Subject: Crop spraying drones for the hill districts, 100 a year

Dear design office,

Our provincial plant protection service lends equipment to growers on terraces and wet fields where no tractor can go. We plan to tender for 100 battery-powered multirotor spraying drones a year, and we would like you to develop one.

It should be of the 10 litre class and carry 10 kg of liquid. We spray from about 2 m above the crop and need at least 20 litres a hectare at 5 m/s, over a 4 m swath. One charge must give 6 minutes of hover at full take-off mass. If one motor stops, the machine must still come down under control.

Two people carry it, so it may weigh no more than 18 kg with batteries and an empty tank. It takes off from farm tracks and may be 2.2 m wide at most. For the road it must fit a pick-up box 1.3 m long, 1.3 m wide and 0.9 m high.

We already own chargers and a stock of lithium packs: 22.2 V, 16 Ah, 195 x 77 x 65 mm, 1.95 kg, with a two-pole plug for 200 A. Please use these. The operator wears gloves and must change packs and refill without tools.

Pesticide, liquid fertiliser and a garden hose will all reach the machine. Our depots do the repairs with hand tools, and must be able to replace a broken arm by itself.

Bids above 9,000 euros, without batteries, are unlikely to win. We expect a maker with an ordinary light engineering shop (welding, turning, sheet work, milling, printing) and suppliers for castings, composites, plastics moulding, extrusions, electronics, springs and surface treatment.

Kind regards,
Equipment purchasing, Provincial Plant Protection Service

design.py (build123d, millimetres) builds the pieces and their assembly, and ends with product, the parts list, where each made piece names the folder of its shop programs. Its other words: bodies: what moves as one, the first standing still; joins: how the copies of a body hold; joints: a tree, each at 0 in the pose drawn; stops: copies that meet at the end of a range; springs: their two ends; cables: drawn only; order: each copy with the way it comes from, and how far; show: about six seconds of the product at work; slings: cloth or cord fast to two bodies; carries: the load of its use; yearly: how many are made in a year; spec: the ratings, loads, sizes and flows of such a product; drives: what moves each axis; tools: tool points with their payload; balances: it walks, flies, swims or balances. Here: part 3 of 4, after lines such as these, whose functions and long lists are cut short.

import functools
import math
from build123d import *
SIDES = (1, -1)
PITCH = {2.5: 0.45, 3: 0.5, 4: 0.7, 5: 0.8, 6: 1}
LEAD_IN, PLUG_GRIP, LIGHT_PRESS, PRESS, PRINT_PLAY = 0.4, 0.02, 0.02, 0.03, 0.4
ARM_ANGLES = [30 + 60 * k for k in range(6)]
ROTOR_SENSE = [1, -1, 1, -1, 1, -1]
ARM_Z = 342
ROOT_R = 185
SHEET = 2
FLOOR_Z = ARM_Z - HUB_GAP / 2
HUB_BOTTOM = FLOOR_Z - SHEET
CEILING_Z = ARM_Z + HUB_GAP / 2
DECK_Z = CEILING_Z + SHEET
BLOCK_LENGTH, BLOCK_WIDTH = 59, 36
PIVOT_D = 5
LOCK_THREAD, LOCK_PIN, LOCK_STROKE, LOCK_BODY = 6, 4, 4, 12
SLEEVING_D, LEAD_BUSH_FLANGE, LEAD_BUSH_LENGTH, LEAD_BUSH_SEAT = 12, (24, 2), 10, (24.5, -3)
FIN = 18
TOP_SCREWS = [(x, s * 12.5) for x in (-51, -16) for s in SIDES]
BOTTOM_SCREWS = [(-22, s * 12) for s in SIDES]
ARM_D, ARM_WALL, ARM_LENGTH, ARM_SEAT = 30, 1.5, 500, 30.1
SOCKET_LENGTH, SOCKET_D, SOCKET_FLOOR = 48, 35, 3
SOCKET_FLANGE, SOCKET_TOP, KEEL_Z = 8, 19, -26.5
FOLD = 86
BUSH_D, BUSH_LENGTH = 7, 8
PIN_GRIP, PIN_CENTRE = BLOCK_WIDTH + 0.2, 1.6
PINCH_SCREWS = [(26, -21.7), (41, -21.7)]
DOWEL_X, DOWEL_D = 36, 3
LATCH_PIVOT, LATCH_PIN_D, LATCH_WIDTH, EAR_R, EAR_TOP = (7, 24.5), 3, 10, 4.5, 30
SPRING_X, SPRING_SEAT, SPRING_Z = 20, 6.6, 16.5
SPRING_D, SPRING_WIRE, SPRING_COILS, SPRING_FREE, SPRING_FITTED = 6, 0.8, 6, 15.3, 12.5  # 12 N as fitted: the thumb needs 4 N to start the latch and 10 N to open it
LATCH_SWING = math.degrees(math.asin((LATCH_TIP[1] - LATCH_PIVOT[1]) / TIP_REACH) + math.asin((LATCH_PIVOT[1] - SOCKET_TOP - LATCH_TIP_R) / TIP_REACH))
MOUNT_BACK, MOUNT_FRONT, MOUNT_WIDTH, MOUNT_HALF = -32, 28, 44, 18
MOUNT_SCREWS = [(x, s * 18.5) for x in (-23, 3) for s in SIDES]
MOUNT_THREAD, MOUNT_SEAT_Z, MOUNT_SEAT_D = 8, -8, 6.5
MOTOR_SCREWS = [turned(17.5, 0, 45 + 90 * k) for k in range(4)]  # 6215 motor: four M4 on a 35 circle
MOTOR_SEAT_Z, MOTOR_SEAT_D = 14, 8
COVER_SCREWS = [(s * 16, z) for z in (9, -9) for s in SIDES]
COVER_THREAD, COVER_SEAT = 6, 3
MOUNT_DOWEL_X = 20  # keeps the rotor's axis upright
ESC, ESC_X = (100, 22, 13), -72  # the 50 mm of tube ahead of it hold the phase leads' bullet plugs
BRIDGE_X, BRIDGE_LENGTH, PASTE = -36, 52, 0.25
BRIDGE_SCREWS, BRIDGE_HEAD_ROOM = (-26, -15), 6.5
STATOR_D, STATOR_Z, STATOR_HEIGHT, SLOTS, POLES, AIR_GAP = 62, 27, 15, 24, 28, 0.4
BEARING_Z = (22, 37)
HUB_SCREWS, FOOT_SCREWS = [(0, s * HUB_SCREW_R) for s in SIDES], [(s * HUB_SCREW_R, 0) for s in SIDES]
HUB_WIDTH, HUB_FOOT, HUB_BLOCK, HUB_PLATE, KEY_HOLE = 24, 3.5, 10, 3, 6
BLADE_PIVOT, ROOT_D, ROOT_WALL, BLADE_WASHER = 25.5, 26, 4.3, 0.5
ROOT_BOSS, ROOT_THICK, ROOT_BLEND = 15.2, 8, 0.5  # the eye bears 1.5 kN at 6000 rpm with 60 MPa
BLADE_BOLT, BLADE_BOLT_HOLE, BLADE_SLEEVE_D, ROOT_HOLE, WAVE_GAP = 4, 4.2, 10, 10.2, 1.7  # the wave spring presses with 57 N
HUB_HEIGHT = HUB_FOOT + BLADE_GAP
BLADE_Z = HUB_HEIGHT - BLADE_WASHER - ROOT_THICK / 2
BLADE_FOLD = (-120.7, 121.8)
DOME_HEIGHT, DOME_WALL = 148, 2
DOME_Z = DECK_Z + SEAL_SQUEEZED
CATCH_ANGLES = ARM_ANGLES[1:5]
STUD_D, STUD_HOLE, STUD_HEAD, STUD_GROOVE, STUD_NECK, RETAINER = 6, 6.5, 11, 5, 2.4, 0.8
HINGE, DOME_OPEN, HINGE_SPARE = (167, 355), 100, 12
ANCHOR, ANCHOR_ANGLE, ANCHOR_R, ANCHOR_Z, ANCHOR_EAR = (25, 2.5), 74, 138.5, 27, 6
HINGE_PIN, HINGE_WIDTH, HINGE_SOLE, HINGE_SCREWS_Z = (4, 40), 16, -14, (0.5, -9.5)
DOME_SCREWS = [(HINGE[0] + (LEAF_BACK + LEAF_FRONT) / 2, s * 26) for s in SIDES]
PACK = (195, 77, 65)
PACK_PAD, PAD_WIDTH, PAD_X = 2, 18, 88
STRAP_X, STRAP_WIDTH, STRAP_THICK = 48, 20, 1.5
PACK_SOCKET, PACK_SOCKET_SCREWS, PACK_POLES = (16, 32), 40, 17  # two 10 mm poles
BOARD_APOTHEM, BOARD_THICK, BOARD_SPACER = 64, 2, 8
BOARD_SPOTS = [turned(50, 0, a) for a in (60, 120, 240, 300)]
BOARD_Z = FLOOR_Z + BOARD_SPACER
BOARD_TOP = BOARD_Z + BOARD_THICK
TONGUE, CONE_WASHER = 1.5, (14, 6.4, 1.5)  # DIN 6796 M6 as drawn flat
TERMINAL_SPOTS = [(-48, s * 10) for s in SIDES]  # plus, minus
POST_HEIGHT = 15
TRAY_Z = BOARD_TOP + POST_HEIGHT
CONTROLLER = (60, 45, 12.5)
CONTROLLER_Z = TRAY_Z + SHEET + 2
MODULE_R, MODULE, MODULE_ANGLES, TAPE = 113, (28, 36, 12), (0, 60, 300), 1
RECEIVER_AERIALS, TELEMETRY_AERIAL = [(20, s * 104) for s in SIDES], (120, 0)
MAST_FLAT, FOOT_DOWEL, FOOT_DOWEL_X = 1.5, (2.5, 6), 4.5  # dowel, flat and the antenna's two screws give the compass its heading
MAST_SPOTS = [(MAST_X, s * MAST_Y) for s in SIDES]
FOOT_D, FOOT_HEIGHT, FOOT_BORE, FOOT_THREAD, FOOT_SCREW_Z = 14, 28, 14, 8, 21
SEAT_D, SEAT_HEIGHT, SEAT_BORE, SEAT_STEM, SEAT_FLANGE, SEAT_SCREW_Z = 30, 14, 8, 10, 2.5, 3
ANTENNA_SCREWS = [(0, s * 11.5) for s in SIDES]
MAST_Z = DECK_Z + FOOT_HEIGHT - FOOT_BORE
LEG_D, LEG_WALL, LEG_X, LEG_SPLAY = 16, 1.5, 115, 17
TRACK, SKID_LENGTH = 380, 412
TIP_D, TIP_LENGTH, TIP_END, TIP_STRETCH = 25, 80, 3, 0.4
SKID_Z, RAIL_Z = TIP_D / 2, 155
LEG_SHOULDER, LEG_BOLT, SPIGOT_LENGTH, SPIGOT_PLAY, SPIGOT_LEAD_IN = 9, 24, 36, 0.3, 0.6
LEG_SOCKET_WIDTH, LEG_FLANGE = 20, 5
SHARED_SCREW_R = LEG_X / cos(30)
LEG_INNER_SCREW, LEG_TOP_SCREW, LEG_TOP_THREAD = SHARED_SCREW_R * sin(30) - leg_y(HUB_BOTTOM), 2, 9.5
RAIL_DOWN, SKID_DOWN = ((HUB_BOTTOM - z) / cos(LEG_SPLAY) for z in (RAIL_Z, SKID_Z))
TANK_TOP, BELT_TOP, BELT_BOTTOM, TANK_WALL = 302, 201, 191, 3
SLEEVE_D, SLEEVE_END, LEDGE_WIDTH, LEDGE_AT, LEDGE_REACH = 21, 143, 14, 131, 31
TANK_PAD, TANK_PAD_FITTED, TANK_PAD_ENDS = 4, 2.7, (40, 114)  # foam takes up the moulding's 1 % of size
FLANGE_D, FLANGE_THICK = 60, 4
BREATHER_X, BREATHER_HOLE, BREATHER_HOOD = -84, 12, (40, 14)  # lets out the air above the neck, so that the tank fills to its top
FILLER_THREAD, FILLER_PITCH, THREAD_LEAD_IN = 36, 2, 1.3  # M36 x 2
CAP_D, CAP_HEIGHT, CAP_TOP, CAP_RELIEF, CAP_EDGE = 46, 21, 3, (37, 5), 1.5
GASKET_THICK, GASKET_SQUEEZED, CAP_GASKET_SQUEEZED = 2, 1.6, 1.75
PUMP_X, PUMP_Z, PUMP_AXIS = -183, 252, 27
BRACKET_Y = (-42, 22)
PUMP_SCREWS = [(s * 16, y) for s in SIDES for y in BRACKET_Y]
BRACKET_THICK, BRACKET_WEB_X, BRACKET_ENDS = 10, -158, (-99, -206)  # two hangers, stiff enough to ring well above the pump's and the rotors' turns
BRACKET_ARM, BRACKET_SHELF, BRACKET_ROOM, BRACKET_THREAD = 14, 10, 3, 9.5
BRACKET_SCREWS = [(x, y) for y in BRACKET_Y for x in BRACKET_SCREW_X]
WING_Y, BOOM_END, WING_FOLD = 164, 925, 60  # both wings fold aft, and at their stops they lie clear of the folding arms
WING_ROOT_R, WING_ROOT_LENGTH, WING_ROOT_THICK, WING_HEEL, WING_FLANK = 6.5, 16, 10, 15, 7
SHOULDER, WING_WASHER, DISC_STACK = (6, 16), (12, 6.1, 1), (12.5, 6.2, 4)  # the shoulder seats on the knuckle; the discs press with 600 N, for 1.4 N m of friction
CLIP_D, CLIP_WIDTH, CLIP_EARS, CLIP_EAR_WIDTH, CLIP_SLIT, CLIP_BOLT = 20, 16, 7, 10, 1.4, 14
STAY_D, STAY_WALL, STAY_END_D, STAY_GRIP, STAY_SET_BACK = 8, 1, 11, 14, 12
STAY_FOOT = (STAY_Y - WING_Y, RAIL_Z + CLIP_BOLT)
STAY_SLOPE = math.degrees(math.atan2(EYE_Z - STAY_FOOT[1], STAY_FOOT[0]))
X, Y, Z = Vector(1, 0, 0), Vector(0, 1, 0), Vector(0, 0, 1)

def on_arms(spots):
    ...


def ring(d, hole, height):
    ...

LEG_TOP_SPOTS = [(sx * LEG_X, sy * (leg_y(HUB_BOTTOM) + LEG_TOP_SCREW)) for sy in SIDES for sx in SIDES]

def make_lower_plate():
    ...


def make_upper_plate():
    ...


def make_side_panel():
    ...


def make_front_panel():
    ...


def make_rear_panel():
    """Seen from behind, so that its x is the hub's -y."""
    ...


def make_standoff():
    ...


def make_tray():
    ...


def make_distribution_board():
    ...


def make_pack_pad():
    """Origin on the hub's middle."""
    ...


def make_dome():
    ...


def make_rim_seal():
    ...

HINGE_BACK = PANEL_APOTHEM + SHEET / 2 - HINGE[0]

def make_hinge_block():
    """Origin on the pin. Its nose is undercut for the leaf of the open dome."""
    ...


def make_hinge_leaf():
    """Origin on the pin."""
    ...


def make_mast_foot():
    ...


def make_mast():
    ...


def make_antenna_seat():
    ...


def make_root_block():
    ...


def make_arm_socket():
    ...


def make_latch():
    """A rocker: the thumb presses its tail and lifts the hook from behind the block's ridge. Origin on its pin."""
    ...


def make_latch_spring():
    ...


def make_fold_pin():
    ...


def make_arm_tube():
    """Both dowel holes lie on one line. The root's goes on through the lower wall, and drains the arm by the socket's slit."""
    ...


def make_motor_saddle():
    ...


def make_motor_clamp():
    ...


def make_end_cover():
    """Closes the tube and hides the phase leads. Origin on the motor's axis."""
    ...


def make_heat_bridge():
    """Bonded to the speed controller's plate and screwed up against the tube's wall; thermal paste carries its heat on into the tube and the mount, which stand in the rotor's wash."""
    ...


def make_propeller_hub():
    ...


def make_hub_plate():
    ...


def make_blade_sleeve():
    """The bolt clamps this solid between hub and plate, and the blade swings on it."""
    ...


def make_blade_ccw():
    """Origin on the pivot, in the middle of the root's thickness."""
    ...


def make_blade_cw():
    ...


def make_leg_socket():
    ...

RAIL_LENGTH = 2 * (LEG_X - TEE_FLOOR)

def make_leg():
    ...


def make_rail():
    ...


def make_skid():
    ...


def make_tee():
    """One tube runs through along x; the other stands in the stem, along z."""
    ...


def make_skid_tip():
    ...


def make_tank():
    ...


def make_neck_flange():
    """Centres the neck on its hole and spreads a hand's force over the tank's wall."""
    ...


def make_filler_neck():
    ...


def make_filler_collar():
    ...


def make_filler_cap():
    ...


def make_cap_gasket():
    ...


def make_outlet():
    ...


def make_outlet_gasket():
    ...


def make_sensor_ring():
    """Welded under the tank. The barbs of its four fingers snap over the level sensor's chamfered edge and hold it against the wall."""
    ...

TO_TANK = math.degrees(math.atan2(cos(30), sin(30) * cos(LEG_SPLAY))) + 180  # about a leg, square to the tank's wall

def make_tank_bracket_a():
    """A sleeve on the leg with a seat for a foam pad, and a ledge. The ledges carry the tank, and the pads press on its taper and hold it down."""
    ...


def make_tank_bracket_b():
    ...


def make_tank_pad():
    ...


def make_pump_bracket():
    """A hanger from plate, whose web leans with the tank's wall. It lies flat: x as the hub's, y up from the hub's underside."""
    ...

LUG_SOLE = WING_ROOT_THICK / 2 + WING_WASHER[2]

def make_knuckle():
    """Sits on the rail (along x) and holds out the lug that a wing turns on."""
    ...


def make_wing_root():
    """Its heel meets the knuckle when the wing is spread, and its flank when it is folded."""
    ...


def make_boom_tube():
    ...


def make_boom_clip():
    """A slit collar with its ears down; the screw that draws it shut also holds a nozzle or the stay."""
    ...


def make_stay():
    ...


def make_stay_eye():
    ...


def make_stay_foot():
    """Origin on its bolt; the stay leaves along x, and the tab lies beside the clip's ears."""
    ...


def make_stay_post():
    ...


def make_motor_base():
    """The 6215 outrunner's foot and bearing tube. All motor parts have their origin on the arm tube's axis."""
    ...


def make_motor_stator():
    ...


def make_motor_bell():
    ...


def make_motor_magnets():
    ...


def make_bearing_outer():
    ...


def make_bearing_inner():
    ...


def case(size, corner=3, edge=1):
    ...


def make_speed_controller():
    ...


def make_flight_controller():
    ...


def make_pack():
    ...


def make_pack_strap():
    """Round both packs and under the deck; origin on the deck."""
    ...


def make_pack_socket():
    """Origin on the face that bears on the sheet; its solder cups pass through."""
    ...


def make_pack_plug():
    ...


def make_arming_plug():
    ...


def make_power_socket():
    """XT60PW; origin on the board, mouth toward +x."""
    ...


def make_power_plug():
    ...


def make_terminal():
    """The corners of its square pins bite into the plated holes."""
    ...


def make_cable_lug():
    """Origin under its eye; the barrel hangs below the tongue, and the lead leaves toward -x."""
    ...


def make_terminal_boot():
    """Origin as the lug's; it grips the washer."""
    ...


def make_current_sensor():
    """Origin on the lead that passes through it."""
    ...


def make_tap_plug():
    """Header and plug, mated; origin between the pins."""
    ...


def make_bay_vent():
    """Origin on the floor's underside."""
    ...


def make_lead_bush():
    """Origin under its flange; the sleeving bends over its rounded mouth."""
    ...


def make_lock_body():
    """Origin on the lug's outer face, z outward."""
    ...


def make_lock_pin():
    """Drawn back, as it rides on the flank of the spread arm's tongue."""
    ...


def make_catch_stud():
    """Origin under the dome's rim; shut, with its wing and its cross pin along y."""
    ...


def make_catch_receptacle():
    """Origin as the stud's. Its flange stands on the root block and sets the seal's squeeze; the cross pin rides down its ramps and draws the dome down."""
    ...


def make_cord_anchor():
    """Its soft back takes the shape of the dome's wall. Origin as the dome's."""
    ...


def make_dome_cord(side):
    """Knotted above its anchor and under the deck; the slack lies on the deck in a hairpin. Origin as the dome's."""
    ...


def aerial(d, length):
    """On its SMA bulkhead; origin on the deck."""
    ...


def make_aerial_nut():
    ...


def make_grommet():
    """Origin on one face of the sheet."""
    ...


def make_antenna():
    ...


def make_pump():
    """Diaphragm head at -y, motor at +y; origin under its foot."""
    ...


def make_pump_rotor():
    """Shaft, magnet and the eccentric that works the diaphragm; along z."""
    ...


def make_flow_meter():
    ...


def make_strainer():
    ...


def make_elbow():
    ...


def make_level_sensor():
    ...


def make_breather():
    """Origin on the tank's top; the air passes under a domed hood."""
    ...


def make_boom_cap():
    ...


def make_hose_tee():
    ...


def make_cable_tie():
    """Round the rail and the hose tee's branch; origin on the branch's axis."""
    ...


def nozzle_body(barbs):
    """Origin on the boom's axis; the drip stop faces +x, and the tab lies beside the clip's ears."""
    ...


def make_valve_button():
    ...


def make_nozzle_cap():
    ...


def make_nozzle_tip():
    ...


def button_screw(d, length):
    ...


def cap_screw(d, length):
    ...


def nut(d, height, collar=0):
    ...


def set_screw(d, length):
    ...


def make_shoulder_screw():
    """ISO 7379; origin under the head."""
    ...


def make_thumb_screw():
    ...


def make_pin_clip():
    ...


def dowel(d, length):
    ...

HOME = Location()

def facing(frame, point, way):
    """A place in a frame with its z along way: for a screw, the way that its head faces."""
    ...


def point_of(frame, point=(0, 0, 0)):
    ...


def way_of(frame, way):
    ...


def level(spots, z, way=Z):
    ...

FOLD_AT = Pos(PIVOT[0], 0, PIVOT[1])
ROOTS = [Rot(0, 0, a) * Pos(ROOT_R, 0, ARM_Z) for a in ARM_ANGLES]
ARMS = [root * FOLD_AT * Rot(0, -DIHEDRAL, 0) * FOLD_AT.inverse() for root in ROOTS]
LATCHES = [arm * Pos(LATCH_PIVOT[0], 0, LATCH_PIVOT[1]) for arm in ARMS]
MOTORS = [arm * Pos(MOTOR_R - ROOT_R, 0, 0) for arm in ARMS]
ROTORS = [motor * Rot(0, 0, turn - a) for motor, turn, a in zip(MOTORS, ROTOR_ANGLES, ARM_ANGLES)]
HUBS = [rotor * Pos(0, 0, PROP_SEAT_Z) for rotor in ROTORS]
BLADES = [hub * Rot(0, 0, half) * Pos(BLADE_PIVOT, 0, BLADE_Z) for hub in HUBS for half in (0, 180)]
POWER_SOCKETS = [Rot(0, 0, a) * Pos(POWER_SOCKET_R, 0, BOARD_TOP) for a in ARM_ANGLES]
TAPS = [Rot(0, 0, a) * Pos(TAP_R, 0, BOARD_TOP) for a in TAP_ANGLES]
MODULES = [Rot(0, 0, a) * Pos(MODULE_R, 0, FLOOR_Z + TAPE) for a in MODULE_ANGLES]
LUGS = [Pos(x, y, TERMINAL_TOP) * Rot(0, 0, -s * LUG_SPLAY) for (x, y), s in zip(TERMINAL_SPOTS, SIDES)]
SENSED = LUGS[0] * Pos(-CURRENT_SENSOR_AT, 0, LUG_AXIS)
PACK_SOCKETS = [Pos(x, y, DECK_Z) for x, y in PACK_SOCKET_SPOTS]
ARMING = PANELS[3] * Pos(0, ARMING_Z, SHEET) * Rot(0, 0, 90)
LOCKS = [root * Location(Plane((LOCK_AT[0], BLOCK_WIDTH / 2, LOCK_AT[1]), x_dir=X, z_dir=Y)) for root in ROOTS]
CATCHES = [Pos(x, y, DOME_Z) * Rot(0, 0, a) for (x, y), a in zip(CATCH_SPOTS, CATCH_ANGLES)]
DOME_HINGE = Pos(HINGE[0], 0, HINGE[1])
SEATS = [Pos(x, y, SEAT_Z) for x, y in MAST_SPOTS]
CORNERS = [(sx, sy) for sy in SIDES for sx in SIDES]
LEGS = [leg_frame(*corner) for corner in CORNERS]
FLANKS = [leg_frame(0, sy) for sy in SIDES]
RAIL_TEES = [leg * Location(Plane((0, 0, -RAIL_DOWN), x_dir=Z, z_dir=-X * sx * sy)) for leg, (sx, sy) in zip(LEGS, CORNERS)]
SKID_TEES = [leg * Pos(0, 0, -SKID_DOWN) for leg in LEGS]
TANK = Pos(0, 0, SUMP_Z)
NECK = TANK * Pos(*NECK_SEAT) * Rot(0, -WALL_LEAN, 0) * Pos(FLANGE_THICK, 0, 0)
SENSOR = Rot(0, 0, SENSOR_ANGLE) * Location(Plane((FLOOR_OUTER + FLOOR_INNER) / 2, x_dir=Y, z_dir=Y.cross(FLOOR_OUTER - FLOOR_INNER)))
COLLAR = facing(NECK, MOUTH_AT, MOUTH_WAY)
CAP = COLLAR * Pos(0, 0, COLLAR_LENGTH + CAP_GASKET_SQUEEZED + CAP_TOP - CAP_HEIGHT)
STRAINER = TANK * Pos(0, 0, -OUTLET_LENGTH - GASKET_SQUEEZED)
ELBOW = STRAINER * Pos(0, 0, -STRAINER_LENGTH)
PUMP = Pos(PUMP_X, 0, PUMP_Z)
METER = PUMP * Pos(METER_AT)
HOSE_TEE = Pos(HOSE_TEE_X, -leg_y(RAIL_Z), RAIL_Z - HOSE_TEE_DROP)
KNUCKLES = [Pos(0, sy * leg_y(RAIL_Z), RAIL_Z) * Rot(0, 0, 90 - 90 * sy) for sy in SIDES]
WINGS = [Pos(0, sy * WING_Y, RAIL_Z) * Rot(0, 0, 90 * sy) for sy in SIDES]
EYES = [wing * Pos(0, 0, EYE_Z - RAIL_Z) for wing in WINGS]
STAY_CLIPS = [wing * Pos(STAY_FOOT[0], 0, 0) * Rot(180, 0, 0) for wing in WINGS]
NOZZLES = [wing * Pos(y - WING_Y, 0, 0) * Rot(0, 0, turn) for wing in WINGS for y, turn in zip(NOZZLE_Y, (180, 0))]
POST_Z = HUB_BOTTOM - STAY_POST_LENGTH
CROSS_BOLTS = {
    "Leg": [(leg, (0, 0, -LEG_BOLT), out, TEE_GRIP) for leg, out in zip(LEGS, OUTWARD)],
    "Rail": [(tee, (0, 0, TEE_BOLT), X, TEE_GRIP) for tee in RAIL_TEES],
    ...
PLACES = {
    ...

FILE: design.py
    "Top screw": level(on_arms(TOP_SCREWS), DECK_Z),
    "Bottom screw": level(on_arms(BOTTOM_SCREWS) + on_arms([(SHARED_SCREW_R - ROOT_R, 0)])[1::3], HUB_BOTTOM, -Z),
    "Distribution board": [Pos(0, 0, BOARD_Z)],
    "Board spacer": level(BOARD_SPOTS, FLOOR_Z),
    "Board screw": level(BOARD_SPOTS, HUB_BOTTOM, -Z),
    "Power socket": POWER_SOCKETS,
    "Power plug": POWER_SOCKETS,
    "Battery terminal": [Pos(x, y, BOARD_TOP) for x, y in TERMINAL_SPOTS],
    "Current sensor": [SENSED],
    "Cable lug": LUGS,
    "Terminal washer": [lug * Pos(0, 0, TONGUE) for lug in LUGS],
    "Terminal screw": [lug * Pos(0, 0, TONGUE + CONE_WASHER[2]) for lug in LUGS],
    "Terminal boot": LUGS,
    "Tap connector": TAPS,
    "Tray post": level(BOARD_SPOTS, BOARD_TOP),
    "Tray": [Pos(0, 0, TRAY_Z)],
    "Tray screw": level(BOARD_SPOTS, TRAY_Z + SHEET),
    "Damping pad": [Pos(0, 0, TRAY_Z + SHEET)],
    "Flight controller": [Pos(0, 0, CONTROLLER_Z)],
    "Module tape": [module * Pos(0, 0, -TAPE) for module in MODULES],
    "Power module": [MODULES[0]],
    "Telemetry radio": [MODULES[1]],
    "Receiver": [MODULES[2]],
    "Receiver aerial": [Pos(x, y, DECK_Z) for x, y in RECEIVER_AERIALS],
    "Telemetry aerial": [Pos(*TELEMETRY_AERIAL, DECK_Z)],
    "Aerial nut": level([*RECEIVER_AERIALS, TELEMETRY_AERIAL], CEILING_Z, -Z),
    "Arming socket": [ARMING],
    "Arming plug": [ARMING],
    "Socket screw": [facing(socket, (0, s * PACK_SOCKET_SCREWS / 2, -SHEET), -Z) for socket in (ARMING, *PACK_SOCKETS) for s in SIDES],
    "Pack socket": PACK_SOCKETS,
    "Pack plug": PACK_SOCKETS,
    "Pack pad": [Pos(0, 0, DECK_Z) * Rot(0, 0, half) for half in (0, 180)],
    "Battery pack": [Pos(0, s * PACK[1] / 2, DECK_Z + PACK_PAD) for s in SIDES],
    "Pack strap": [Pos(s * STRAP_X, 0, DECK_Z) for s in SIDES],
    "Rim seal": [Pos(0, 0, DECK_Z)],
    "Hinge block": [DOME_HINGE],
    "Hinge block screw": [facing(DOME_HINGE, (HINGE_BACK - SHEET, 0, z), -X) for z in HINGE_SCREWS_Z],
    "Hinge leaf": [DOME_HINGE],
    "Hinge pin": [facing(DOME_HINGE, -Y * HINGE_PIN[1] / 2, Y)],
    "Catch receptacle": CATCHES,
    "Catch stud": CATCHES,
    "Catch retainer": [catch * Pos(0, 0, -RETAINER) for catch in CATCHES],
    "Dome": [Pos(0, 0, DOME_Z)],
    "Dome screw": level(DOME_SCREWS, DOME_Z + DOME_WALL),
    "Cord anchor": [Pos(0, 0, DOME_Z) * Rot(0, 0, s * ANCHOR_ANGLE) for s in SIDES],
    "Left dome cord": [Pos(0, 0, DOME_Z)],
    "Right dome cord": [Pos(0, 0, DOME_Z)],
    "Mast foot": [Pos(x, y, DECK_Z) for x, y in MAST_SPOTS],
    "Mast foot screw": level(MAST_SPOTS, CEILING_Z, -Z),
    "Foot dowel": [Pos(x + FOOT_DOWEL_X, y, CEILING_Z + 0.2) for x, y in MAST_SPOTS],
    "Mast": [Pos(x, y, MAST_Z) * Rot(0, -90, 0) for x, y in MAST_SPOTS],
    "Thumb screw": [facing(HOME, (x - MAST_FLAT - 6, y, DECK_Z + FOOT_SCREW_Z), -X) for x, y in MAST_SPOTS],
    "Antenna seat": SEATS,
    "Seat screw": [facing(seat, (-MAST_FLAT - 4, 0, SEAT_SCREW_Z), -X) for seat in SEATS],
    "Antenna screw": [facing(seat, (x, y, SEAT_HEIGHT - SEAT_FLANGE), -Z) for seat in SEATS for x, y in ANTENNA_SCREWS],
    "Satellite antenna": [seat * Pos(0, 0, SEAT_HEIGHT) for seat in SEATS],
    "Fold pin": [facing(root * FOLD_AT, -Y * BLOCK_WIDTH / 2, Y) for root in ROOTS],
    "Pin clip": [root * FOLD_AT * Location(Plane(Y * (PIN_GRIP - BLOCK_WIDTH / 2), x_dir=Z, z_dir=Y)) for root in ROOTS],
    "Lock body": LOCKS,
    "Lock pin": LOCKS,
    "Lead bush": [facing(root, X * LEAD_BUSH_SEAT[1], X) for root in ROOTS],
    "Arm socket": ARMS,
    "Fold bush": [facing(arm * FOLD_AT, Y * s * FIN / 2, -Y * s) for arm in ARMS for s in SIDES],
    "Latch": LATCHES,
    "Latch pin": [facing(latch, -Y * FIN / 2, Y) for latch in LATCHES],
    "Latch spring": [arm * Pos(SPRING_X, 0, SPRING_Z) for arm in ARMS],
    "Arm tube": [arm * Pos(SOCKET_FLOOR, 0, 0) for arm in ARMS],
    "Tube dowel": [arm * Pos(DOWEL_X, 0, SOCKET_TOP - 6) for arm in ARMS],
    "Pinch screw": [facing(arm, (x, FIN / 2, z), Y) for arm in ARMS for x, z in PINCH_SCREWS],
    "Motor saddle": MOTORS,
    "Motor clamp": MOTORS,
    "Mount dowel": [motor * Pos(MOUNT_DOWEL_X, 0, MOUNT_HALF - 6) for motor in MOTORS],
    "Clamp screw": [facing(motor, (x, y, MOUNT_SEAT_Z), -Z) for motor in MOTORS for x, y in MOUNT_SCREWS],
    "Motor screw": [facing(motor, (x, y, MOTOR_SEAT_Z), -Z) for motor in MOTORS for x, y in MOTOR_SCREWS],
    "End cover": MOTORS,
    "Cover screw": [facing(motor, (MOUNT_FRONT + COVER_SEAT, y, z), X) for motor in MOTORS for y, z in COVER_SCREWS],
    "Speed controller": [motor * Pos(ESC_X, 0, PASTE - ESC[2] / 2) for motor in MOTORS],
    "Heat bridge": [motor * Pos(BRIDGE_X, 0, PASTE) for motor in MOTORS],
    "Bridge screw": [motor * Pos(x, 0, ARM_D / 2) for motor in MOTORS for x in BRIDGE_SCREWS],
    "Motor base": MOTORS,
    "Motor stator": MOTORS,
    "Motor bell": ROTORS,
    "Motor magnets": ROTORS,
    "Motor bearing outer": [motor * Pos(0, 0, z) for motor in MOTORS for z in BEARING_Z],
    "Motor bearing inner": [motor * Pos(0, 0, z) for motor in MOTORS for z in BEARING_Z],
    "Propeller hub": HUBS,
    "Hub plate": [hub * Pos(0, 0, HUB_HEIGHT) for hub in HUBS],
    "Hub screw": [hub * Pos(x, y, HUB_HEIGHT + HUB_PLATE) for hub in HUBS for x, y in HUB_SCREWS],
    "Hub foot screw": [hub * Pos(x, y, HUB_FOOT) for hub in HUBS for x, y in FOOT_SCREWS],
    "Blade CCW": [blade for j, blade in enumerate(BLADES) if ROTOR_SENSE[j // 2] > 0],
    "Blade CW": [blade for j, blade in enumerate(BLADES) if ROTOR_SENSE[j // 2] < 0],
    "Blade washer": [blade * Pos(0, 0, z) for blade in BLADES for z in (-ROOT_THICK / 2 - BLADE_WASHER, ROOT_THICK / 2)],
    "Blade sleeve": [blade * Pos(0, 0, HUB_FOOT - BLADE_Z) for blade in BLADES],
    "Wave spring": [blade * Pos(0, 0, HUB_FOOT - BLADE_Z) for blade in BLADES],
    "Blade bolt": [blade * Pos(0, 0, HUB_HEIGHT + HUB_PLATE - BLADE_Z) for blade in BLADES],
    "Blade nut": [facing(blade, (0, 0, -BLADE_Z), -Z) for blade in BLADES],
    "Leg socket": [leg * Rot(-LEG_SPLAY, 0, 0) for leg in LEGS],
    "Leg flange screw": [facing(leg * Rot(-LEG_SPLAY, 0, 0), (0, LEG_INNER_SCREW, -LEG_FLANGE), -Z) for leg in LEGS],
    "Leg top screw": level(LEG_TOP_SPOTS, FLOOR_Z),
    "Leg": [leg * Location(Plane((0, 0, -LEG_SHOULDER), x_dir=-Z, z_dir=-Y)) for leg in LEGS],
    "Tee": RAIL_TEES + SKID_TEES,
    "Rail": [flank * Pos(-RAIL_LENGTH / 2, 0, -RAIL_DOWN) for flank in FLANKS],
    "Skid": [flank * Pos(-SKID_LENGTH / 2, 0, -SKID_DOWN) for flank in FLANKS],
    "Skid tip": [facing(HOME, (sx * (SKID_LENGTH / 2 + TIP_END - TIP_LENGTH), sy * TRACK / 2, SKID_Z), X * sx) for sx, sy in CORNERS],
    "Tank": [TANK],
    "Neck flange": [facing(NECK, -X * FLANGE_THICK, X)],
    "Filler neck": [NECK],
    "Filler collar": [COLLAR],
    "Filler cap": [CAP],

    "Cap gasket": [CAP * Pos(0, 0, CAP_HEIGHT - CAP_TOP - GASKET_THICK)],
    "Outlet": [TANK],
    "Outlet gasket": [STRAINER],
    "Sensor ring": [SENSOR],
    "Level sensor": [SENSOR],
    "Breather": [Pos(BREATHER_X, 0, TANK_TOP)],
    "Strainer": [STRAINER],
    "Elbow": [ELBOW],
    "Tank bracket A": [LEGS[0], LEGS[3]],
    "Tank bracket B": [LEGS[1], LEGS[2]],
    "Tank pad": [leg * Rot(0, 0, TO_TANK if sx * sy > 0 else 180 - TO_TANK) * Pos(SLEEVE_D / 2, 0, -sum(TANK_PAD_ENDS) / 2) * Rot(0, 90, 0) for leg, (sx, sy) in zip(LEGS, CORNERS)],
    "Pump bracket": [Pos(0, y + BRACKET_THICK / 2, HUB_BOTTOM) * Location(Plane.XZ) for y in BRACKET_Y],
    "Bracket screw": level(BRACKET_SCREWS, FLOOR_Z),
    "Pump": [PUMP],
    "Pump rotor": [facing(PUMP, (0, 0, PUMP_AXIS), Y)],
    "Pump screw": [facing(PUMP, (x, y, -BRACKET_SHELF), -Z) for x, y in PUMP_SCREWS],
    "Flow meter": [METER],
    "Hose tee": [HOSE_TEE],
    "Cable tie": [HOSE_TEE * Pos(-10, 0, 0)],
    "Knuckle": KNUCKLES,
    "Wing root": [WINGS[0] * Rot(180, 0, 0), WINGS[1]],
    "Wing washer": [wing * Pos(0, 0, z) for wing in WINGS for z in (WING_ROOT_THICK / 2, -LUG_SOLE)],
    "Wing spring washer": [facing(wing, (0, 0, -LUG_SOLE), -Z) for wing in WINGS],
    "Wing screw": [facing(wing, (0, 0, LUG_SOLE - SHOULDER[1]), -Z) for wing in WINGS],
    "Boom tube": [wing * Pos(WING_ROOT_LENGTH, 0, 0) for wing in WINGS],
    "Boom cap": [facing(wing, X * (BOOM_END - WING_Y), X) for wing in WINGS],
    "Nozzle clip": NOZZLES,
    "Stay clip": STAY_CLIPS,
    "Stay": [eye * Rot(0, STAY_SLOPE, 0) * Pos(STAY_SET_BACK, 0, 0) for eye in EYES],
    "Stay eye": EYES,
    "Stay foot": [wing * Pos(STAY_FOOT[0], 0, CLIP_BOLT) * Rot(0, 0, 180) * Rot(0, -STAY_SLOPE, 0) for wing in WINGS],
    "Stay post": [Pos(0, s * WING_Y, POST_Z) for s in SIDES],
    "Post washer": [Pos(0, s * WING_Y, POST_Z - 0.5) for s in SIDES],
    "Post screw": level([(0, s * WING_Y) for s in SIDES], POST_Z - 0.5, -Z),
    "Tee nozzle body": NOZZLES[::2],
    "End nozzle body": NOZZLES[1::2],
    "Valve button": NOZZLES,
    "Red nozzle cap": NOZZLES[:2] + NOZZLES[3:],
    "Black nozzle cap": [NOZZLES[2]],
    "Nozzle tip": NOZZLES,
}
for kind, bolts in CROSS_BOLTS.items():
    PLACES[f"{kind} bolt"] = [facing(frame, Vector(middle) + way * half, way) for frame, middle, way, half in bolts]
    PLACES[f"{kind} nut"] = [facing(frame, Vector(middle) - way * half, -way) for frame, middle, way, half in bolts]


def copies(name, piece):
    return [place * piece for place in PLACES[name]]


if __name__ == "__main__":
    lock_nut = nut(3, 2.4, 1.6)
    assembly = Compound(children=[
        *copies("Lower plate", make_lower_plate()),  # Lower plate
        *copies("Upper plate", make_upper_plate()),  # Upper plate
        *copies("Side panel", make_side_panel()),  # Side panel
        *copies("Front panel", make_front_panel()),  # Front panel
        *copies("Rear panel", make_rear_panel()),  # Rear panel
        *copies("Grommet", make_grommet()),  # Grommet
        *copies("Bay vent", make_bay_vent()),  # Bay vent
        *copies("Standoff", make_standoff()),  # Standoff
        *copies("Standoff screw", button_screw(3, 8)),  # Standoff screw
        *copies("Root block", make_root_block()),  # Root block
        *copies("Top screw", button_screw(4, 10)),  # Top screw
        *copies("Bottom screw", button_screw(4, 10)),  # Bottom screw
        *copies("Distribution board", make_distribution_board()),  # Distribution board
        *copies("Board spacer", nut(3, BOARD_SPACER)),  # Board spacer
        *copies("Board screw", button_screw(3, 20)),  # Board screw
        *copies("Power socket", make_power_socket()),  # Power socket
        *copies("Power plug", make_power_plug()),  # Power plug
        *copies("Battery terminal", make_terminal()),  # Battery terminal
        *copies("Current sensor", make_current_sensor()),  # Current sensor
        *copies("Cable lug", make_cable_lug()),  # Cable lug
        *copies("Terminal washer", ring(*CONE_WASHER)),  # Terminal washer
        *copies("Terminal screw", button_screw(6, 10)),  # Terminal screw
        *copies("Terminal boot", make_terminal_boot()),  # Terminal boot
        *copies("Tap connector", make_tap_plug()),  # Tap connector
        *copies("Tray post", nut(3, POST_HEIGHT)),  # Tray post
        *copies("Tray", make_tray()),  # Tray
        *copies("Tray screw", button_screw(3, 8)),  # Tray screw
        *copies("Damping pad", case((CONTROLLER[0] - 6, CONTROLLER[1] - 6, 2), 3, 0)),  # Damping pad
        *copies("Flight controller", make_flight_controller()),  # Flight controller
        *copies("Module tape", case((MODULE[0] - 2, MODULE[1] - 2, TAPE), 2, 0)),  # Module tape
        *copies("Power module", case(MODULE)),  # Power module
        *copies("Telemetry radio", case(MODULE)),  # Telemetry radio
        *copies("Receiver", case(MODULE)),  # Receiver
        *copies("Receiver aerial", aerial(8, 85)),  # Receiver aerial
        *copies("Telemetry aerial", aerial(9, 65)),  # Telemetry aerial
        *copies("Aerial nut", make_aerial_nut()),  # Aerial nut
        *copies("Arming socket", make_pack_socket()),  # Arming socket
        *copies("Arming plug", make_arming_plug()),  # Arming plug
        *copies("Socket screw", button_screw(3, 6)),  # Socket screw
        *copies("Pack socket", make_pack_socket()),  # Pack socket
        *copies("Pack plug", make_pack_plug()),  # Pack plug
        *copies("Pack pad", make_pack_pad()),  # Pack pad
        *copies("Battery pack", make_pack()),  # Battery pack
        *copies("Pack strap", make_pack_strap()),  # Pack strap
        *copies("Rim seal", make_rim_seal()),  # Rim seal
        *copies("Hinge block", make_hinge_block()),  # Hinge block
        *copies("Hinge block screw", button_screw(4, 10)),  # Hinge block screw
        *copies("Hinge leaf", make_hinge_leaf()),  # Hinge leaf
        *copies("Hinge pin", dowel(*HINGE_PIN)),  # Hinge pin
        *copies("Catch receptacle", make_catch_receptacle()),  # Catch receptacle
        *copies("Catch stud", make_catch_stud()),  # Catch stud
        *copies("Catch retainer", ring(STUD_HEAD, STUD_GROOVE, RETAINER)),  # Catch retainer
        *copies("Dome", make_dome()),  # Dome
        *copies("Dome screw", button_screw(4, 8)),  # Dome screw
        *copies("Cord anchor", make_cord_anchor()),  # Cord anchor
        *copies("Left dome cord", make_dome_cord(1)),  # Left dome cord
        *copies("Right dome cord", make_dome_cord(-1)),  # Right dome cord
        *copies("Mast foot", make_mast_foot()),  # Mast foot
        *copies("Mast foot screw", button_screw(4, 8)),  # Mast foot screw
        *copies("Foot dowel", dowel(*FOOT_DOWEL)),  # Foot dowel
        *copies("Mast", make_mast()),  # Mast
        *copies("Thumb screw", make_thumb_screw()),  # Thumb screw
        *copies("Antenna seat", make_antenna_seat()),  # Antenna seat
        *copies("Seat screw", set_screw(3, 4)),  # Seat screw
        *copies("Antenna screw", button_screw(2.5, 6)),  # Antenna screw
        *copies("Satellite antenna", make_antenna()),  # Satellite antenna
        *copies("Fold pin", make_fold_pin()),  # Fold pin
        *copies("Pin clip", make_pin_clip()),  # Pin clip
        *copies("Lock body", make_lock_body()),  # Lock body
        *copies("Lock pin", make_lock_pin()),  # Lock pin
        *copies("Lead bush", make_lead_bush()),  # Lead bush
        *copies("Arm socket", make_arm_socket()),  # Arm socket
        *copies("Fold bush", ring(BUSH_D + PRESS, PIVOT_D, BUSH_LENGTH)),  # Fold bush
        *copies("Latch", make_latch()),  # Latch
        *copies("Latch pin", dowel(LATCH_PIN_D, FIN)),  # Latch pin
        *copies("Latch spring", make_latch_spring()),  # Latch spring
        *copies("Arm tube", make_arm_tube()),  # Arm tube
        *copies("Tube dowel", dowel(DOWEL_D, 6)),  # Tube dowel
        *copies("Pinch screw", cap_screw(4, 16)),  # Pinch screw
        *copies("Motor saddle", make_motor_saddle()),  # Motor saddle
        *copies("Motor clamp", make_motor_clamp()),  # Motor clamp
        *copies("Mount dowel", dowel(DOWEL_D, 6)),  # Mount dowel
        *copies("Clamp screw", cap_screw(3, 14)),  # Clamp screw
        *copies("Motor screw", button_screw(4, 10)),  # Motor screw
        *copies("End cover", make_end_cover()),  # End cover
        *copies("Cover screw", button_screw(2.5, 8)),  # Cover screw
        *copies("Speed controller", make_speed_controller()),  # Speed controller
        *copies("Heat bridge", make_heat_bridge()),  # Heat bridge
        *copies("Bridge screw", button_screw(3, 6)),  # Bridge screw
        *copies("Motor base", make_motor_base()),  # Motor base
        *copies("Motor stator", make_motor_stator()),  # Motor stator
        *copies("Motor bell", make_motor_bell()),  # Motor bell
        *copies("Motor magnets", make_motor_magnets()),  # Motor magnets
        *copies("Motor bearing outer", make_bearing_outer()),  # Motor bearing outer
        *copies("Motor bearing inner", make_bearing_inner()),  # Motor bearing inner
        *copies("Propeller hub", make_propeller_hub()),  # Propeller hub
        *copies("Hub plate", make_hub_plate()),  # Hub plate
        *copies("Hub screw", button_screw(3, 22)),  # Hub screw
        *copies("Hub foot screw", button_screw(3, 10)),  # Hub foot screw
        *copies("Blade CCW", make_blade_ccw()),  # Blade CCW
        *copies("Blade CW", make_blade_cw()),  # Blade CW
        *copies("Blade sleeve", make_blade_sleeve()),  # Blade sleeve
        *copies("Blade washer", ring(16, BLADE_SLEEVE_D + 0.1, BLADE_WASHER)),  # Blade washer
        *copies("Wave spring", ring(15, 11, WAVE_GAP)),  # Wave spring
        *copies("Blade bolt", button_screw(BLADE_BOLT, 20)),  # Blade bolt
        *copies("Blade nut", nut(BLADE_BOLT, 2)),  # Blade nut
        *copies("Leg socket", make_leg_socket()),  # Leg socket
        *copies("Leg flange screw", button_screw(4, 16)),  # Leg flange screw
        *copies("Leg top screw", cap_screw(4, 10)),  # Leg top screw
        *copies("Leg", make_leg()),  # Leg
        *copies("Tee", make_tee()),  # Tee
        *copies("Rail", make_rail()),  # Rail
        *copies("Skid", make_skid()),  # Skid
        *copies("Skid tip", make_skid_tip()),  # Skid tip
        *copies("Tank", make_tank()),  # Tank
        *copies("Neck flange", make_neck_flange()),  # Neck flange
        *copies("Filler neck", make_filler_neck()),  # Filler neck
        *copies("Filler collar", make_filler_collar()),  # Filler collar
        *copies("Filler cap", make_filler_cap()),  # Filler cap
        *copies("Cap gasket", make_cap_gasket()),  # Cap gasket
        *copies("Outlet", make_outlet()),  # Outlet
        *copies("Outlet gasket", make_outlet_gasket()),  # Outlet gasket
        *copies("Sensor ring", make_sensor_ring()),  # Sensor ring
        *copies("Level sensor", make_level_sensor()),  # Level sensor
        *copies("Breather", make_breather()),  # Breather
        *copies("Strainer", make_strainer()),  # Strainer
        *copies("Elbow", make_elbow()),  # Elbow
        *copies("Tank bracket A", make_tank_bracket_a()),  # Tank bracket A
        *copies("Tank bracket B", make_tank_bracket_b()),  # Tank bracket B
        *copies("Tank pad", make_tank_pad()),  # Tank pad
        *copies("Pump bracket", make_pump_bracket()),  # Pump bracket
        *copies("Bracket screw", button_screw(4, 10)),  # Bracket screw
        *copies("Pump", make_pump()),  # Pump
        *copies("Pump rotor", make_pump_rotor()),  # Pump rotor
        *copies("Pump screw", button_screw(4, 16)),  # Pump screw
        *copies("Flow meter", make_flow_meter()),  # Flow meter
        *copies("Hose tee", make_hose_tee()),  # Hose tee
        *copies("Cable tie", make_cable_tie()),  # Cable tie
        *copies("Knuckle", make_knuckle()),  # Knuckle
        *copies("Wing root", make_wing_root()),  # Wing root
        *copies("Wing washer", ring(*WING_WASHER)),  # Wing washer
        *copies("Wing spring washer", ring(*DISC_STACK)),  # Wing spring washer
        *copies("Wing screw", make_shoulder_screw()),  # Wing screw
        *copies("Boom tube", make_boom_tube()),  # Boom tube
        *copies("Boom cap", make_boom_cap()),  # Boom cap
        *copies("Nozzle clip", make_boom_clip()),  # Nozzle clip
        *copies("Stay clip", make_boom_clip()),  # Stay clip
        *copies("Stay", make_stay()),  # Stay
        *copies("Stay eye", make_stay_eye()),  # Stay eye
        *copies("Stay foot", make_stay_foot()),  # Stay foot
        *copies("Stay post", make_stay_post()),  # Stay post
        *copies("Post washer", ring(7, 3.2, 0.5)),  # Post washer
        *copies("Post screw", cap_screw(3, 35)),  # Post screw
        *copies("Tee nozzle body", nozzle_body(SIDES)),  # Tee nozzle body
        *copies("End nozzle body", nozzle_body([-1])),  # End nozzle body
        *copies("Valve button", make_valve_button()),  # Valve button
        *copies("Red nozzle cap", make_nozzle_cap()),  # Red nozzle cap
        *copies("Black nozzle cap", make_nozzle_cap()),  # Black nozzle cap
        *copies("Nozzle tip", make_nozzle_tip()),  # Nozzle tip
        *copies("Leg bolt", button_screw(3, 25)),  # Leg bolt
        *copies("Leg nut", lock_nut),  # Leg nut
        *copies("Rail bolt", button_screw(3, 25)),  # Rail bolt
        *copies("Rail nut", lock_nut),  # Rail nut
        *copies("Rail tee bolt", button_screw(3, 25)),  # Rail tee bolt
        *copies("Rail tee nut", lock_nut),  # Rail tee nut
        *copies("Skid bolt", button_screw(3, 25)),  # Skid bolt
        *copies("Skid nut", lock_nut),  # Skid nut
        *copies("Skid tee bolt", button_screw(3, 25)),  # Skid tee bolt
        *copies("Skid tee nut", lock_nut),  # Skid tee nut
        *copies("Knuckle bolt", button_screw(3, 30)),  # Knuckle bolt
        *copies("Knuckle nut", lock_nut),  # Knuckle nut
        *copies("Boom bolt", button_screw(3, 18)),  # Boom bolt
        *copies("Boom nut", lock_nut),  # Boom nut
        *copies("Nozzle bolt", button_screw(3, 16)),  # Nozzle bolt
        *copies("Nozzle nut", lock_nut),  # Nozzle nut
        *copies("Stay bolt", button_screw(3, 16)),  # Stay bolt
        *copies("Stay nut", lock_nut),  # Stay nut
    ])


# ---------------------------------------------------------------- product

ALLOY, HARD_ALLOY, STAINLESS = "aluminium 6061-T6", "aluminium 7075-T6", "stainless steel 304"
BLACK, BLUE, BRIGHT, BLACK_STEEL = "#1d1e22 anodised aluminium", "#245a7c anodised aluminium", "aluminium", "blackened steel"
BLACK_PLASTIC, BLADE_GREY, RED, YELLOW = "#1b1c20 plastic", "#3c3e45 plastic", "#c22733 plastic", "#e8b416 plastic"
MOTOR = "brushless outrunner motor 6215 KV180 44.4 V 2900 W, on two sealed 6801 bearings"
PUMP_UNIT = "diaphragm pump with brushless motor 44.4 V 60 W, 5 L/min, 3.5 bar, IP67"
POWER_PLUG = "two-pole 10 mm power connector, 200 A lasting, 400 A for 10 s"
PLUNGER = "sprung indexing plunger M6 with 4 mm pin and pull ring, stainless"
NOZZLE = "spray nozzle with diaphragm drip stop, strainer, cap and 110-02 flat fan tip"


def made(folder, material, finish, threads=None):
    return {"folder": folder, "material": material, "finish": finish, **({"threads": threads} if threads else {})}


def unit(name, finish, grams, material, threads=None):
    return {"bought": name, "finish": finish, "grams": grams, "material": material, **({"threads": threads} if threads else {})}


def standard(name, finish="stainless steel"):
    return {"bought": name, "material": STAINLESS, "finish": finish}


def thread(male, d, pitch, start, way, length):
    return {"male": male, "d": d, "pitch": pitch, "from": list(Vector(start)), "to": list(Vector(start) + way * length)}


def sockets(mouths, way, d, depth):
    return [thread(False, d, PITCH[d], mouth, way, depth) for mouth in mouths]


def shank(d, length):
    return [thread(True, d, PITCH[d], (0, 0, 0), -Z, length)]


def every(*names):
    return [f"{name}-{i + 1}" for name in names for i in range(len(PLACES[name]))]


def share(k, parts, *names):
    """The copies that belong to the k-th of so many like groups."""
    return [copy for name in names for each in [len(PLACES[name]) // parts] for copy in every(name)[k * each:(k + 1) * each]]


def one(name, k=0):
    return f"{name}-{k + 1}"


def blade_of(j):
    return one("Blade CCW" if ROTOR_SENSE[j // 2] > 0 else "Blade CW", j // 4 * 2 + j % 2)


def nozzle_of(j):
    cap = one("Black nozzle cap") if j == 2 else one("Red nozzle cap", min(j, 2))
    return [one(("Tee nozzle body", "End nozzle body")[j % 2], j // 2), one("Valve button", j), cap, one("Nozzle tip", j)]


def put(names, way=Z, travel=40, frame=HOME):
    return {"put": [names] if isinstance(names, str) else names, "from": way_of(frame, way), "travel": travel}


def drive_in(names, travel=40):
    """A step for each screw or nut, along its own axis."""
    return [put(copy, Z, travel, PLACES[name][int(number) - 1]) for copy in names for name, number in [copy.rsplit("-", 1)]]


def bolt_up(kind, k=0, parts=1):
    return drive_in(share(k, parts, f"{kind} bolt")) + drive_in(share(k, parts, f"{kind} nut"), 8)


def group(name, first, steps, way, travel, frame=HOME):
    return [{"group": name, "steps": [{"put": [first] if isinstance(first, str) else first}, *steps]}, put(f"@{name}", way, travel, frame)]


MOTOR_FIXED, MOTOR_TURNING = ("Motor base", "Motor stator", "Motor bearing outer"), ("Motor bell", "Motor magnets", "Motor bearing inner")
IN_FLOOR, IN_PANEL = ["Grommet-1", "Bay vent-1"], every("Grommet")[1:]
TANK_BRACKETS = ["Tank bracket A-1", "Tank bracket B-1", "Tank bracket B-2", "Tank bracket A-2"]
BODIES = {"frame": [], "pump shaft": ["Pump rotor-1"], "cap": ["Filler cap-1", "Cap gasket-1"], "dome": every("Dome", "Hinge leaf", "Dome screw", "Cord anchor")}
DOME_CORDS = every("Left dome cord", "Right dome cord")
JOINS, JOINTS, STOPS, SPRINGS, DRIVES = [], [], [], [], []

for k, (root, arm, motor) in enumerate(zip(ROOTS, ARMS, MOTORS)):
    n, socket, latch, root_block = k + 1, one("Arm socket", k), one("Latch", k), one("Root block", k)
    BODIES[f"arm {n}"] = share(k, 6, "Arm socket", "Fold bush", "Latch pin", "Latch spring", "Arm tube", "Tube dowel", "Pinch screw", "Motor saddle", "Motor clamp", "Clamp screw", "Motor screw",
                               "Mount dowel", "End cover", "Cover screw", "Speed controller", "Heat bridge", "Bridge screw", *MOTOR_FIXED)
    BODIES[f"latch {n}"], BODIES[f"lock {n}"] = [latch], [one("Lock pin", k)]
    BODIES[f"rotor {n}"] = share(k, 6, *MOTOR_TURNING, "Propeller hub", "Hub plate", "Hub screw", "Hub foot screw", "Blade sleeve", "Wave spring", "Blade washer", "Blade bolt", "Blade nut")
    JOINS += [[copy, socket, "press"] for copy in share(k, 6, "Fold bush", "Latch pin", "Tube dowel")]
    JOINS += [[socket, one("Arm tube", k), "clamp"], [one("Motor saddle", k), one("Arm tube", k), "clamp"], [one("Motor clamp", k), one("Arm tube", k), "clamp"],
              [one("Mount dowel", k), one("Motor saddle", k), "press"], [one("Speed controller", k), one("Heat bridge", k), "glue"], [one("Lead bush", k), root_block, "press"],
              [one("Power socket", k), "Distribution board-1", "solder"], [one("Power plug", k), one("Power socket", k), "press"]]
    # The latch holds the arm spread; once it is pressed, a hand lowers the arm to its heel, where the plunger springs in and locks it. Folded, the machine stands on its six locked arms
    first = {f"latch {n}": LATCH_SWING, **({f"wing {k // 3 + 1}": WING_FOLD} if k % 3 == 1 else {})}
    JOINTS += [
        {"name": f"fold {n}", "type": "hinge", "on": "frame", "moves": f"arm {n}", "at": point_of(root * FOLD_AT), "axis": way_of(root, Y), "range": [0, FOLD], "after": first,
         "holds_by": [latch, root_block], "lifted": True},
        {"name": f"latch {n}", "type": "hinge", "on": f"arm {n}", "moves": f"latch {n}", "at": point_of(LATCHES[k]), "axis": way_of(root, Y), "range": [0, LATCH_SWING]},
        {"name": f"lock {n}", "type": "slide", "on": "frame", "moves": f"lock {n}", "at": point_of(LOCKS[k]), "axis": way_of(root, -Y), "range": [0, LOCK_STROKE], "after": {**first, f"fold {n}": FOLD}, "lifted": True},
        {"name": f"rotor {n}", "type": "hinge", "on": f"arm {n}", "moves": f"rotor {n}", "at": point_of(motor, (0, 0, STATOR_Z + STATOR_HEIGHT / 2)), "axis": way_of(motor, Z * ROTOR_SENSE[k])},
    ]
    STOPS += [{"joint": f"fold {n}", "at": end, "between": [socket, root_block]} for end in (0, FOLD)]
    STOPS += [{"joint": f"latch {n}", "at": end, "between": [latch, socket]} for end in (0, LATCH_SWING)]
    STOPS += [{"joint": f"lock {n}", "at": end, "between": share(k, 6, "Lock pin", "Lock body")} for end in (0, LOCK_STROKE)]
    SPRINGS.append({"copy": one("Latch spring", k), "from": [f"arm {n}", point_of(arm, (SPRING_X, 0, SPRING_Z))], "to": [f"latch {n}", point_of(arm, (SPRING_X, 0, SPRING_Z + SPRING_FITTED))]})
    # Direct drive at 0.053 N m/A: 1.6 N m at 30 A, 3.5 N m at 66 A in the windings; at that torque and 6000 rpm the controller draws 58 A from the packs
    DRIVES.append({"joint": f"rotor {n}", "by": [one("Motor stator", k), one("Motor magnets", k)], "rated": 1.6, "peak": 3.5, "speed": 36000, "brake": False})

for j, blade in enumerate(BLADES):
    name = f"blade {j // 2 + 1}{'ab'[j % 2]}"
    BODIES[name] = [blade_of(j)]
    JOINTS.append({"name": name, "type": "hinge", "on": f"rotor {j // 2 + 1}", "moves": name, "at": point_of(blade), "axis": way_of(blade, Z * ROTOR_SENSE[j // 2]), "range": list(BLADE_FOLD),
                   "holds_by": [one("Blade washer", 2 * j + 1), blade_of(j)]})
    STOPS += [{"joint": name, "at": end, "between": [blade_of(j), one("Propeller hub", j // 2)]} for end in BLADE_FOLD]

for k, wing in enumerate(WINGS):
    name = f"wing {k + 1}"
    BODIES[name] = share(k, 2, "Wing root", "Boom tube", "Boom cap", "Boom bolt", "Boom nut", "Nozzle clip", "Nozzle bolt", "Nozzle nut", "Stay clip", "Stay bolt", "Stay nut", "Stay", "Stay eye", "Stay foot")
    BODIES[name] += nozzle_of(2 * k) + nozzle_of(2 * k + 1)
    JOINS += [[clip, one("Boom tube", k), "clamp"] for clip in share(k, 2, "Nozzle clip", "Stay clip")] + [[end, one("Stay", k), "glue"] for end in share(k, 2, "Stay eye", "Stay foot")]
    JOINS.append([one("Boom cap", k), one("Boom tube", k), "press"])
    JOINTS.append({"name": name, "type": "hinge", "on": "frame", "moves": name, "at": point_of(wing), "axis": [0, 0, SIDES[k]], "range": [0, WING_FOLD], "holds_by": [one("Wing washer", 2 * k), one("Wing root", k)]})
    STOPS += [{"joint": name, "at": end, "between": [one("Wing root", k), one("Knuckle", k)]} for end in (0, WING_FOLD)]

for k, catch in enumerate(CATCHES):
    name, (stud, retainer, receptacle) = f"catch {k + 1}", share(k, len(CATCHES), "Catch stud", "Catch retainer", "Catch receptacle")
    BODIES[name] = [stud, retainer]
    JOINS += [[retainer, stud, "snap"], [receptacle, one("Root block", ARM_ANGLES.index(CATCH_ANGLES[k])), "press"]]
    JOINTS.append({"name": name, "type": "hinge", "on": "dome", "moves": name, "at": point_of(catch), "axis": [0, 0, 1]})

ALL_CATCHES = lambda angle: {f"catch {k + 1}": angle for k in range(len(CATCHES))}
STOPS.append({"joint": "dome", "at": 0, "between": ["Catch retainer-1", "Catch receptacle-1"]})
JOINTS += [
    {"name": "dome", "type": "hinge", "on": "frame", "moves": "dome", "at": point_of(DOME_HINGE), "axis": [0, 1, 0], "range": [0, DOME_OPEN], "after": ALL_CATCHES(90),
     "holds_by": ["Catch stud-1", "Catch receptacle-1"]},
    {"name": "pump", "type": "hinge", "on": "frame", "moves": "pump shaft", "at": point_of(PUMP, (0, 0, PUMP_AXIS)), "axis": [0, 1, 0]},
    {"name": "cap", "type": "screw", "on": "frame", "moves": "cap", "at": point_of(CAP), "axis": way_of(CAP, Z), "pitch": FILLER_PITCH, "range": [0, 9 * 360], "comes_out": True},
]
DRIVES.append({"joint": "pump", "by": ["Pump-1", "Pump rotor-1"], "rated": 0.15, "peak": 0.3, "speed": 18000, "brake": False})

JOINS += [["Neck flange-1", "Tank-1", "weld"], ["Filler neck-1", "Neck flange-1", "weld"], ["Filler collar-1", "Filler neck-1", "weld"], ["Outlet-1", "Tank-1", "weld"],
          ["Cap gasket-1", "Filler cap-1", "snap"], ["Breather-1", "Tank-1", "snap"], ["Sensor ring-1", "Tank-1", "weld"], ["Level sensor-1", "Sensor ring-1", "snap"],
          ["Damping pad-1", "Tray-1", "glue"], ["Flight controller-1", "Damping pad-1", "glue"], ["Arming plug-1", "Arming socket-1", "press"], ["Current sensor-1", "Lower plate-1", "glue"], ["Hinge pin-1", "Hinge block-1", "press"]]
JOINS += [[copy, "Upper plate-1", "glue"] for copy in every("Pack pad", "Rim seal")]
JOINS += [[*pair, "press"] for first, second in (("Foot dowel", "Mast foot"), ("Terminal boot", "Terminal washer")) for pair in zip(every(first), every(second))]
JOINS += [[pad, bracket, "glue"] for pad, bracket in zip(every("Tank pad"), TANK_BRACKETS)]
JOINS += [[copy, "Distribution board-1", "solder"] for copy in every("Tap connector")] + [[copy, "Distribution board-1", "press"] for copy in every("Battery terminal")]
JOINS += [[tape, other, "glue"] for tape, module in zip(every("Module tape"), every("Power module", "Telemetry radio", "Receiver")) for other in (module, "Lower plate-1")]
JOINS += [[plug, socket, "press"] for plug, socket in zip(every("Pack plug"), every("Pack socket"))]
JOINS += [[strap, held, "tie"] for strap in every("Pack strap") for held in every("Battery pack", "Upper plate")]
JOINS += [join for cord, anchor in zip(DOME_CORDS, every("Cord anchor")) for join in ([anchor, "Dome-1", "glue"], [cord, anchor, "tie"], [cord, "Upper plate-1", "tie"])]
JOINS += [["Cable tie-1", held, "tie"] for held in ("Hose tee-1", "Rail-2")]
JOINS += [[grommet, "Lower plate-1", "snap"] for grommet in IN_FLOOR] + [[grommet, "Rear panel-1", "snap"] for grommet in IN_PANEL]
JOINS += [[tip, one("Skid", i // 2), "press"] for i, tip in enumerate(every("Skid tip"))]


def hub_steps():
    steps = [{"put": ["Lower plate-1"]}, put(IN_FLOOR, -Z, 10), put(every("Root block"), Z, 60), put(every("Bottom screw"), -Z), put(every("Leg socket"), -Z), put(every("Leg flange screw"), -Z),
             put(every("Leg top screw"), Z, 60), put(every("Standoff"), Z, 50), put(every("Standoff screw")[:6], -Z), put(every("Board screw"), -Z), put(every("Board spacer"), Z, 50)]
    steps += [put(every(name), Z, 50) for name in ("Module tape", "Power module", "Telemetry radio", "Receiver", "Current sensor")]
    steps += [put(every("Pump bracket"), -Z, 50), put(every("Bracket screw"), Z, 50), put(every("Side panel"), Z, 50)]
    steps += group("rear panel", "Rear panel-1", [put(IN_PANEL, -X, 10), put("Arming socket-1", -X, 15), put(every("Socket screw")[:2], X, 15)], Z, 50)
    steps += group("front panel", "Front panel-1", [put("Hinge block-1", X, 15), put(every("Hinge block screw"), -X, 15)], Z, 50)
    feet = [step for k in range(2) for step in group(f"foot {k + 1}", one("Mast foot", k), [put(one("Foot dowel", k), -Z, 10)], Z, 20)]
    steps += group("deck", "Upper plate-1", [put(every("Pack socket"), Z, 20), put(every("Socket screw")[2:], -Z), *feet, put(every("Mast foot screw"), -Z), put(every("Pack pad")),
                                             put(every("Receiver aerial", "Telemetry aerial"), Z, 20), put(every("Aerial nut"), -Z, 12)], Z, 30)
    steps += [put(every("Top screw") + every("Standoff screw")[6:]), put(every("Catch receptacle"), Z, 15)]
    # The board and all that stands on it go in, and come out, through the closed deck
    steps += group("board", "Distribution board-1", [put(every("Power socket", "Battery terminal", "Tap connector"), Z, 15)], Z, 50)
    steps += [put(every("Tray post"), Z, 50), {"put": every("Cable lug"), "path": [[0, 0, 10], [15, 0, 0], [0, 0, 40]]}]
    return steps + [put(every(name), Z, 50) for name in ("Terminal washer", "Terminal screw", "Terminal boot")]


def undercarriage_steps():
    steps = []
    for k, eye in enumerate(EYES):
        stay = PLACES["Stay"][k]
        steps += group(f"stay {k + 1}", one("Stay", k), [put(one("Stay eye", k), -X, 20, stay), put(one("Stay foot", k), X, 20, stay), put(one("Stay post", k), Z, 15)], -Z, 30)
    steps += [put(every("Post washer"), -Z), put(every("Post screw"), -Z), *[put(one("Leg", k), -Z, 40, leg) for k, leg in enumerate(LEGS)]]
    steps += group("tank", "Tank-1", [put("Outlet-1", -Z), put("Neck flange-1", X, 30, NECK), put("Filler neck-1", X, 30, NECK), put("Filler collar-1", Z, 30, COLLAR), put("Breather-1", Z, 15),
                                      put("Sensor ring-1", Z, 15, SENSOR), put("Level sensor-1", Z, 25, SENSOR), put("Outlet gasket-1", -Z, 15), put("Strainer-1", -Z, 25), put("Elbow-1", -Z, 15)], -Z, 300)
    for k, (bracket, leg) in enumerate(zip(TANK_BRACKETS, LEGS)):
        steps += group(f"bracket {k + 1}", bracket, [put(one("Tank pad", k), Z, 25, PLACES["Tank pad"][k])], -Z, 320, leg)
    steps += bolt_up("Leg")
    for k, flank in enumerate(FLANKS):
        tees = every("Tee")[2 * k:2 * k + 2], every("Tee")[2 * k + 4:2 * k + 6]
        steps += group(f"rail {k + 1}", one("Rail", k), [put(one("Knuckle", k), X, 130), *bolt_up("Knuckle", k, 2), *[put(tee, X * s, 30) for tee, s in zip(tees[0], SIDES)], *bolt_up("Rail", k, 2)], -Z, 170, flank)
        steps += bolt_up("Rail tee", k, 2)
        ends = [put(copy, X * s, 110) for pair in (tees[1], share(k, 2, "Skid tip")) for copy, s in zip(pair, SIDES)]
        steps += group(f"skid {k + 1}", one("Skid", k), [*ends, *bolt_up("Skid", k, 2)], -Z, 30, flank) + bolt_up("Skid tee", k, 2)
    steps += group("pump", ["Pump-1", "Pump rotor-1"], [put("Flow meter-1", -X, 15)], -X, 60) + [put(every("Pump screw"), -Z, 20)]
    for k, wing in enumerate(WINGS):
        clips = share(k, 2, "Nozzle clip")
        inner = [put(one("Boom tube", k), X, 30, wing), *bolt_up("Boom", k, 2), *[put(clip, X, 400, wing) for clip in (clips[0], one("Stay clip", k), clips[1])], put(one("Boom cap", k), X, 15, wing)]
        inner += [put(nozzle_of(j), Y, 40, NOZZLES[j]) for j in (2 * k, 2 * k + 1)] + bolt_up("Nozzle", k, 2) + [put(one("Wing washer", 2 * k), Z, 10)]
        steps += group(f"wing {k + 1}", one("Wing root", k), inner, -Z, 35)
        steps += [put(one("Wing washer", 2 * k + 1), -Z, 30), put(one("Wing spring washer", k), -Z, 30), put(one("Wing screw", k), -Z, 30), *bolt_up("Stay", k, 2)]
    return steps + [put("Hose tee-1", -Z, 40), {"put": ["Cable tie-1"], "in_place": "tied"}]

def arm_steps(k):
    n, arm, root, hub = k + 1, ARMS[k], ROOTS[k], HUBS[k]
    mine = lambda *names: share(k, 6, *names)
    steps = [*[put(bush, Y * s, 15, arm) for bush, s in zip(mine("Fold bush"), SIDES)], put(mine("Arm tube"), X, 55, arm), put(mine("Tube dowel"), Z, 15, arm), put(mine("Pinch screw"), Y, 25, arm)]
    steps += group(f"controller {n}", mine("Speed controller"), [put(mine("Heat bridge"), Z, 20, arm)], X, 160, arm) + [put(mine("Bridge screw"), Z, 15, arm)]
    steps += group(f"motor {n}", mine(*MOTOR_FIXED, *MOTOR_TURNING), [put(mine("Motor saddle"), -Z, 20, arm), put(mine("Mount dowel"), -Z, 20, arm), put(mine("Motor screw"), -Z, 30, arm)], Z, 30, arm)
    steps += [put(mine("Motor clamp"), -Z, 30, arm), put(mine("Clamp screw"), -Z, 30, arm)]
    steps += [put(mine("End cover"), X, 15, arm), put(mine("Cover screw"), X, 20, arm)]
    # The plug goes ahead of its arm, through the root block's bore, and is mated through its bay in the deck
    plug_way = [[travel * v for v in way_of(root, way)] for way, travel in ((X, 12), (Z, ARM_Z - BOARD_TOP - 4.15), (X, 130))]
    steps = [{"put": mine("Power plug"), "path": plug_way}, put(mine("Lead bush"), X, 20, root)] + group(f"arm {n}", mine("Arm socket"), steps, X, 30, root)
    steps += [put(mine("Fold pin"), -Y, 45, root), put(mine("Pin clip"), -Z, 12, root), put(mine("Lock body", "Lock pin"), Y, 15, root),
              put(mine("Latch spring"), Z, 20, arm), put(mine("Latch"), Z, 20, arm), put(mine("Latch pin"), Y, 25, arm)]
    washers = mine("Blade washer")
    inner = [put(mine("Blade sleeve"), Z, 20, hub), put(mine("Wave spring"), Z, 20, hub), put(washers[::2], Z, 20, hub), put([blade_of(2 * k), blade_of(2 * k + 1)], Z, 30, hub), put(washers[1::2], Z, 20, hub), put(mine("Hub plate"), Z, 20, hub),
             put(mine("Blade bolt"), Z, 25, hub), put(mine("Blade nut"), -Z, 10, hub)]
    return steps + group(f"propeller {n}", mine("Propeller hub"), inner, Z, 30, hub) + [put(mine("Hub screw", "Hub foot screw"), Z, 30, hub)]
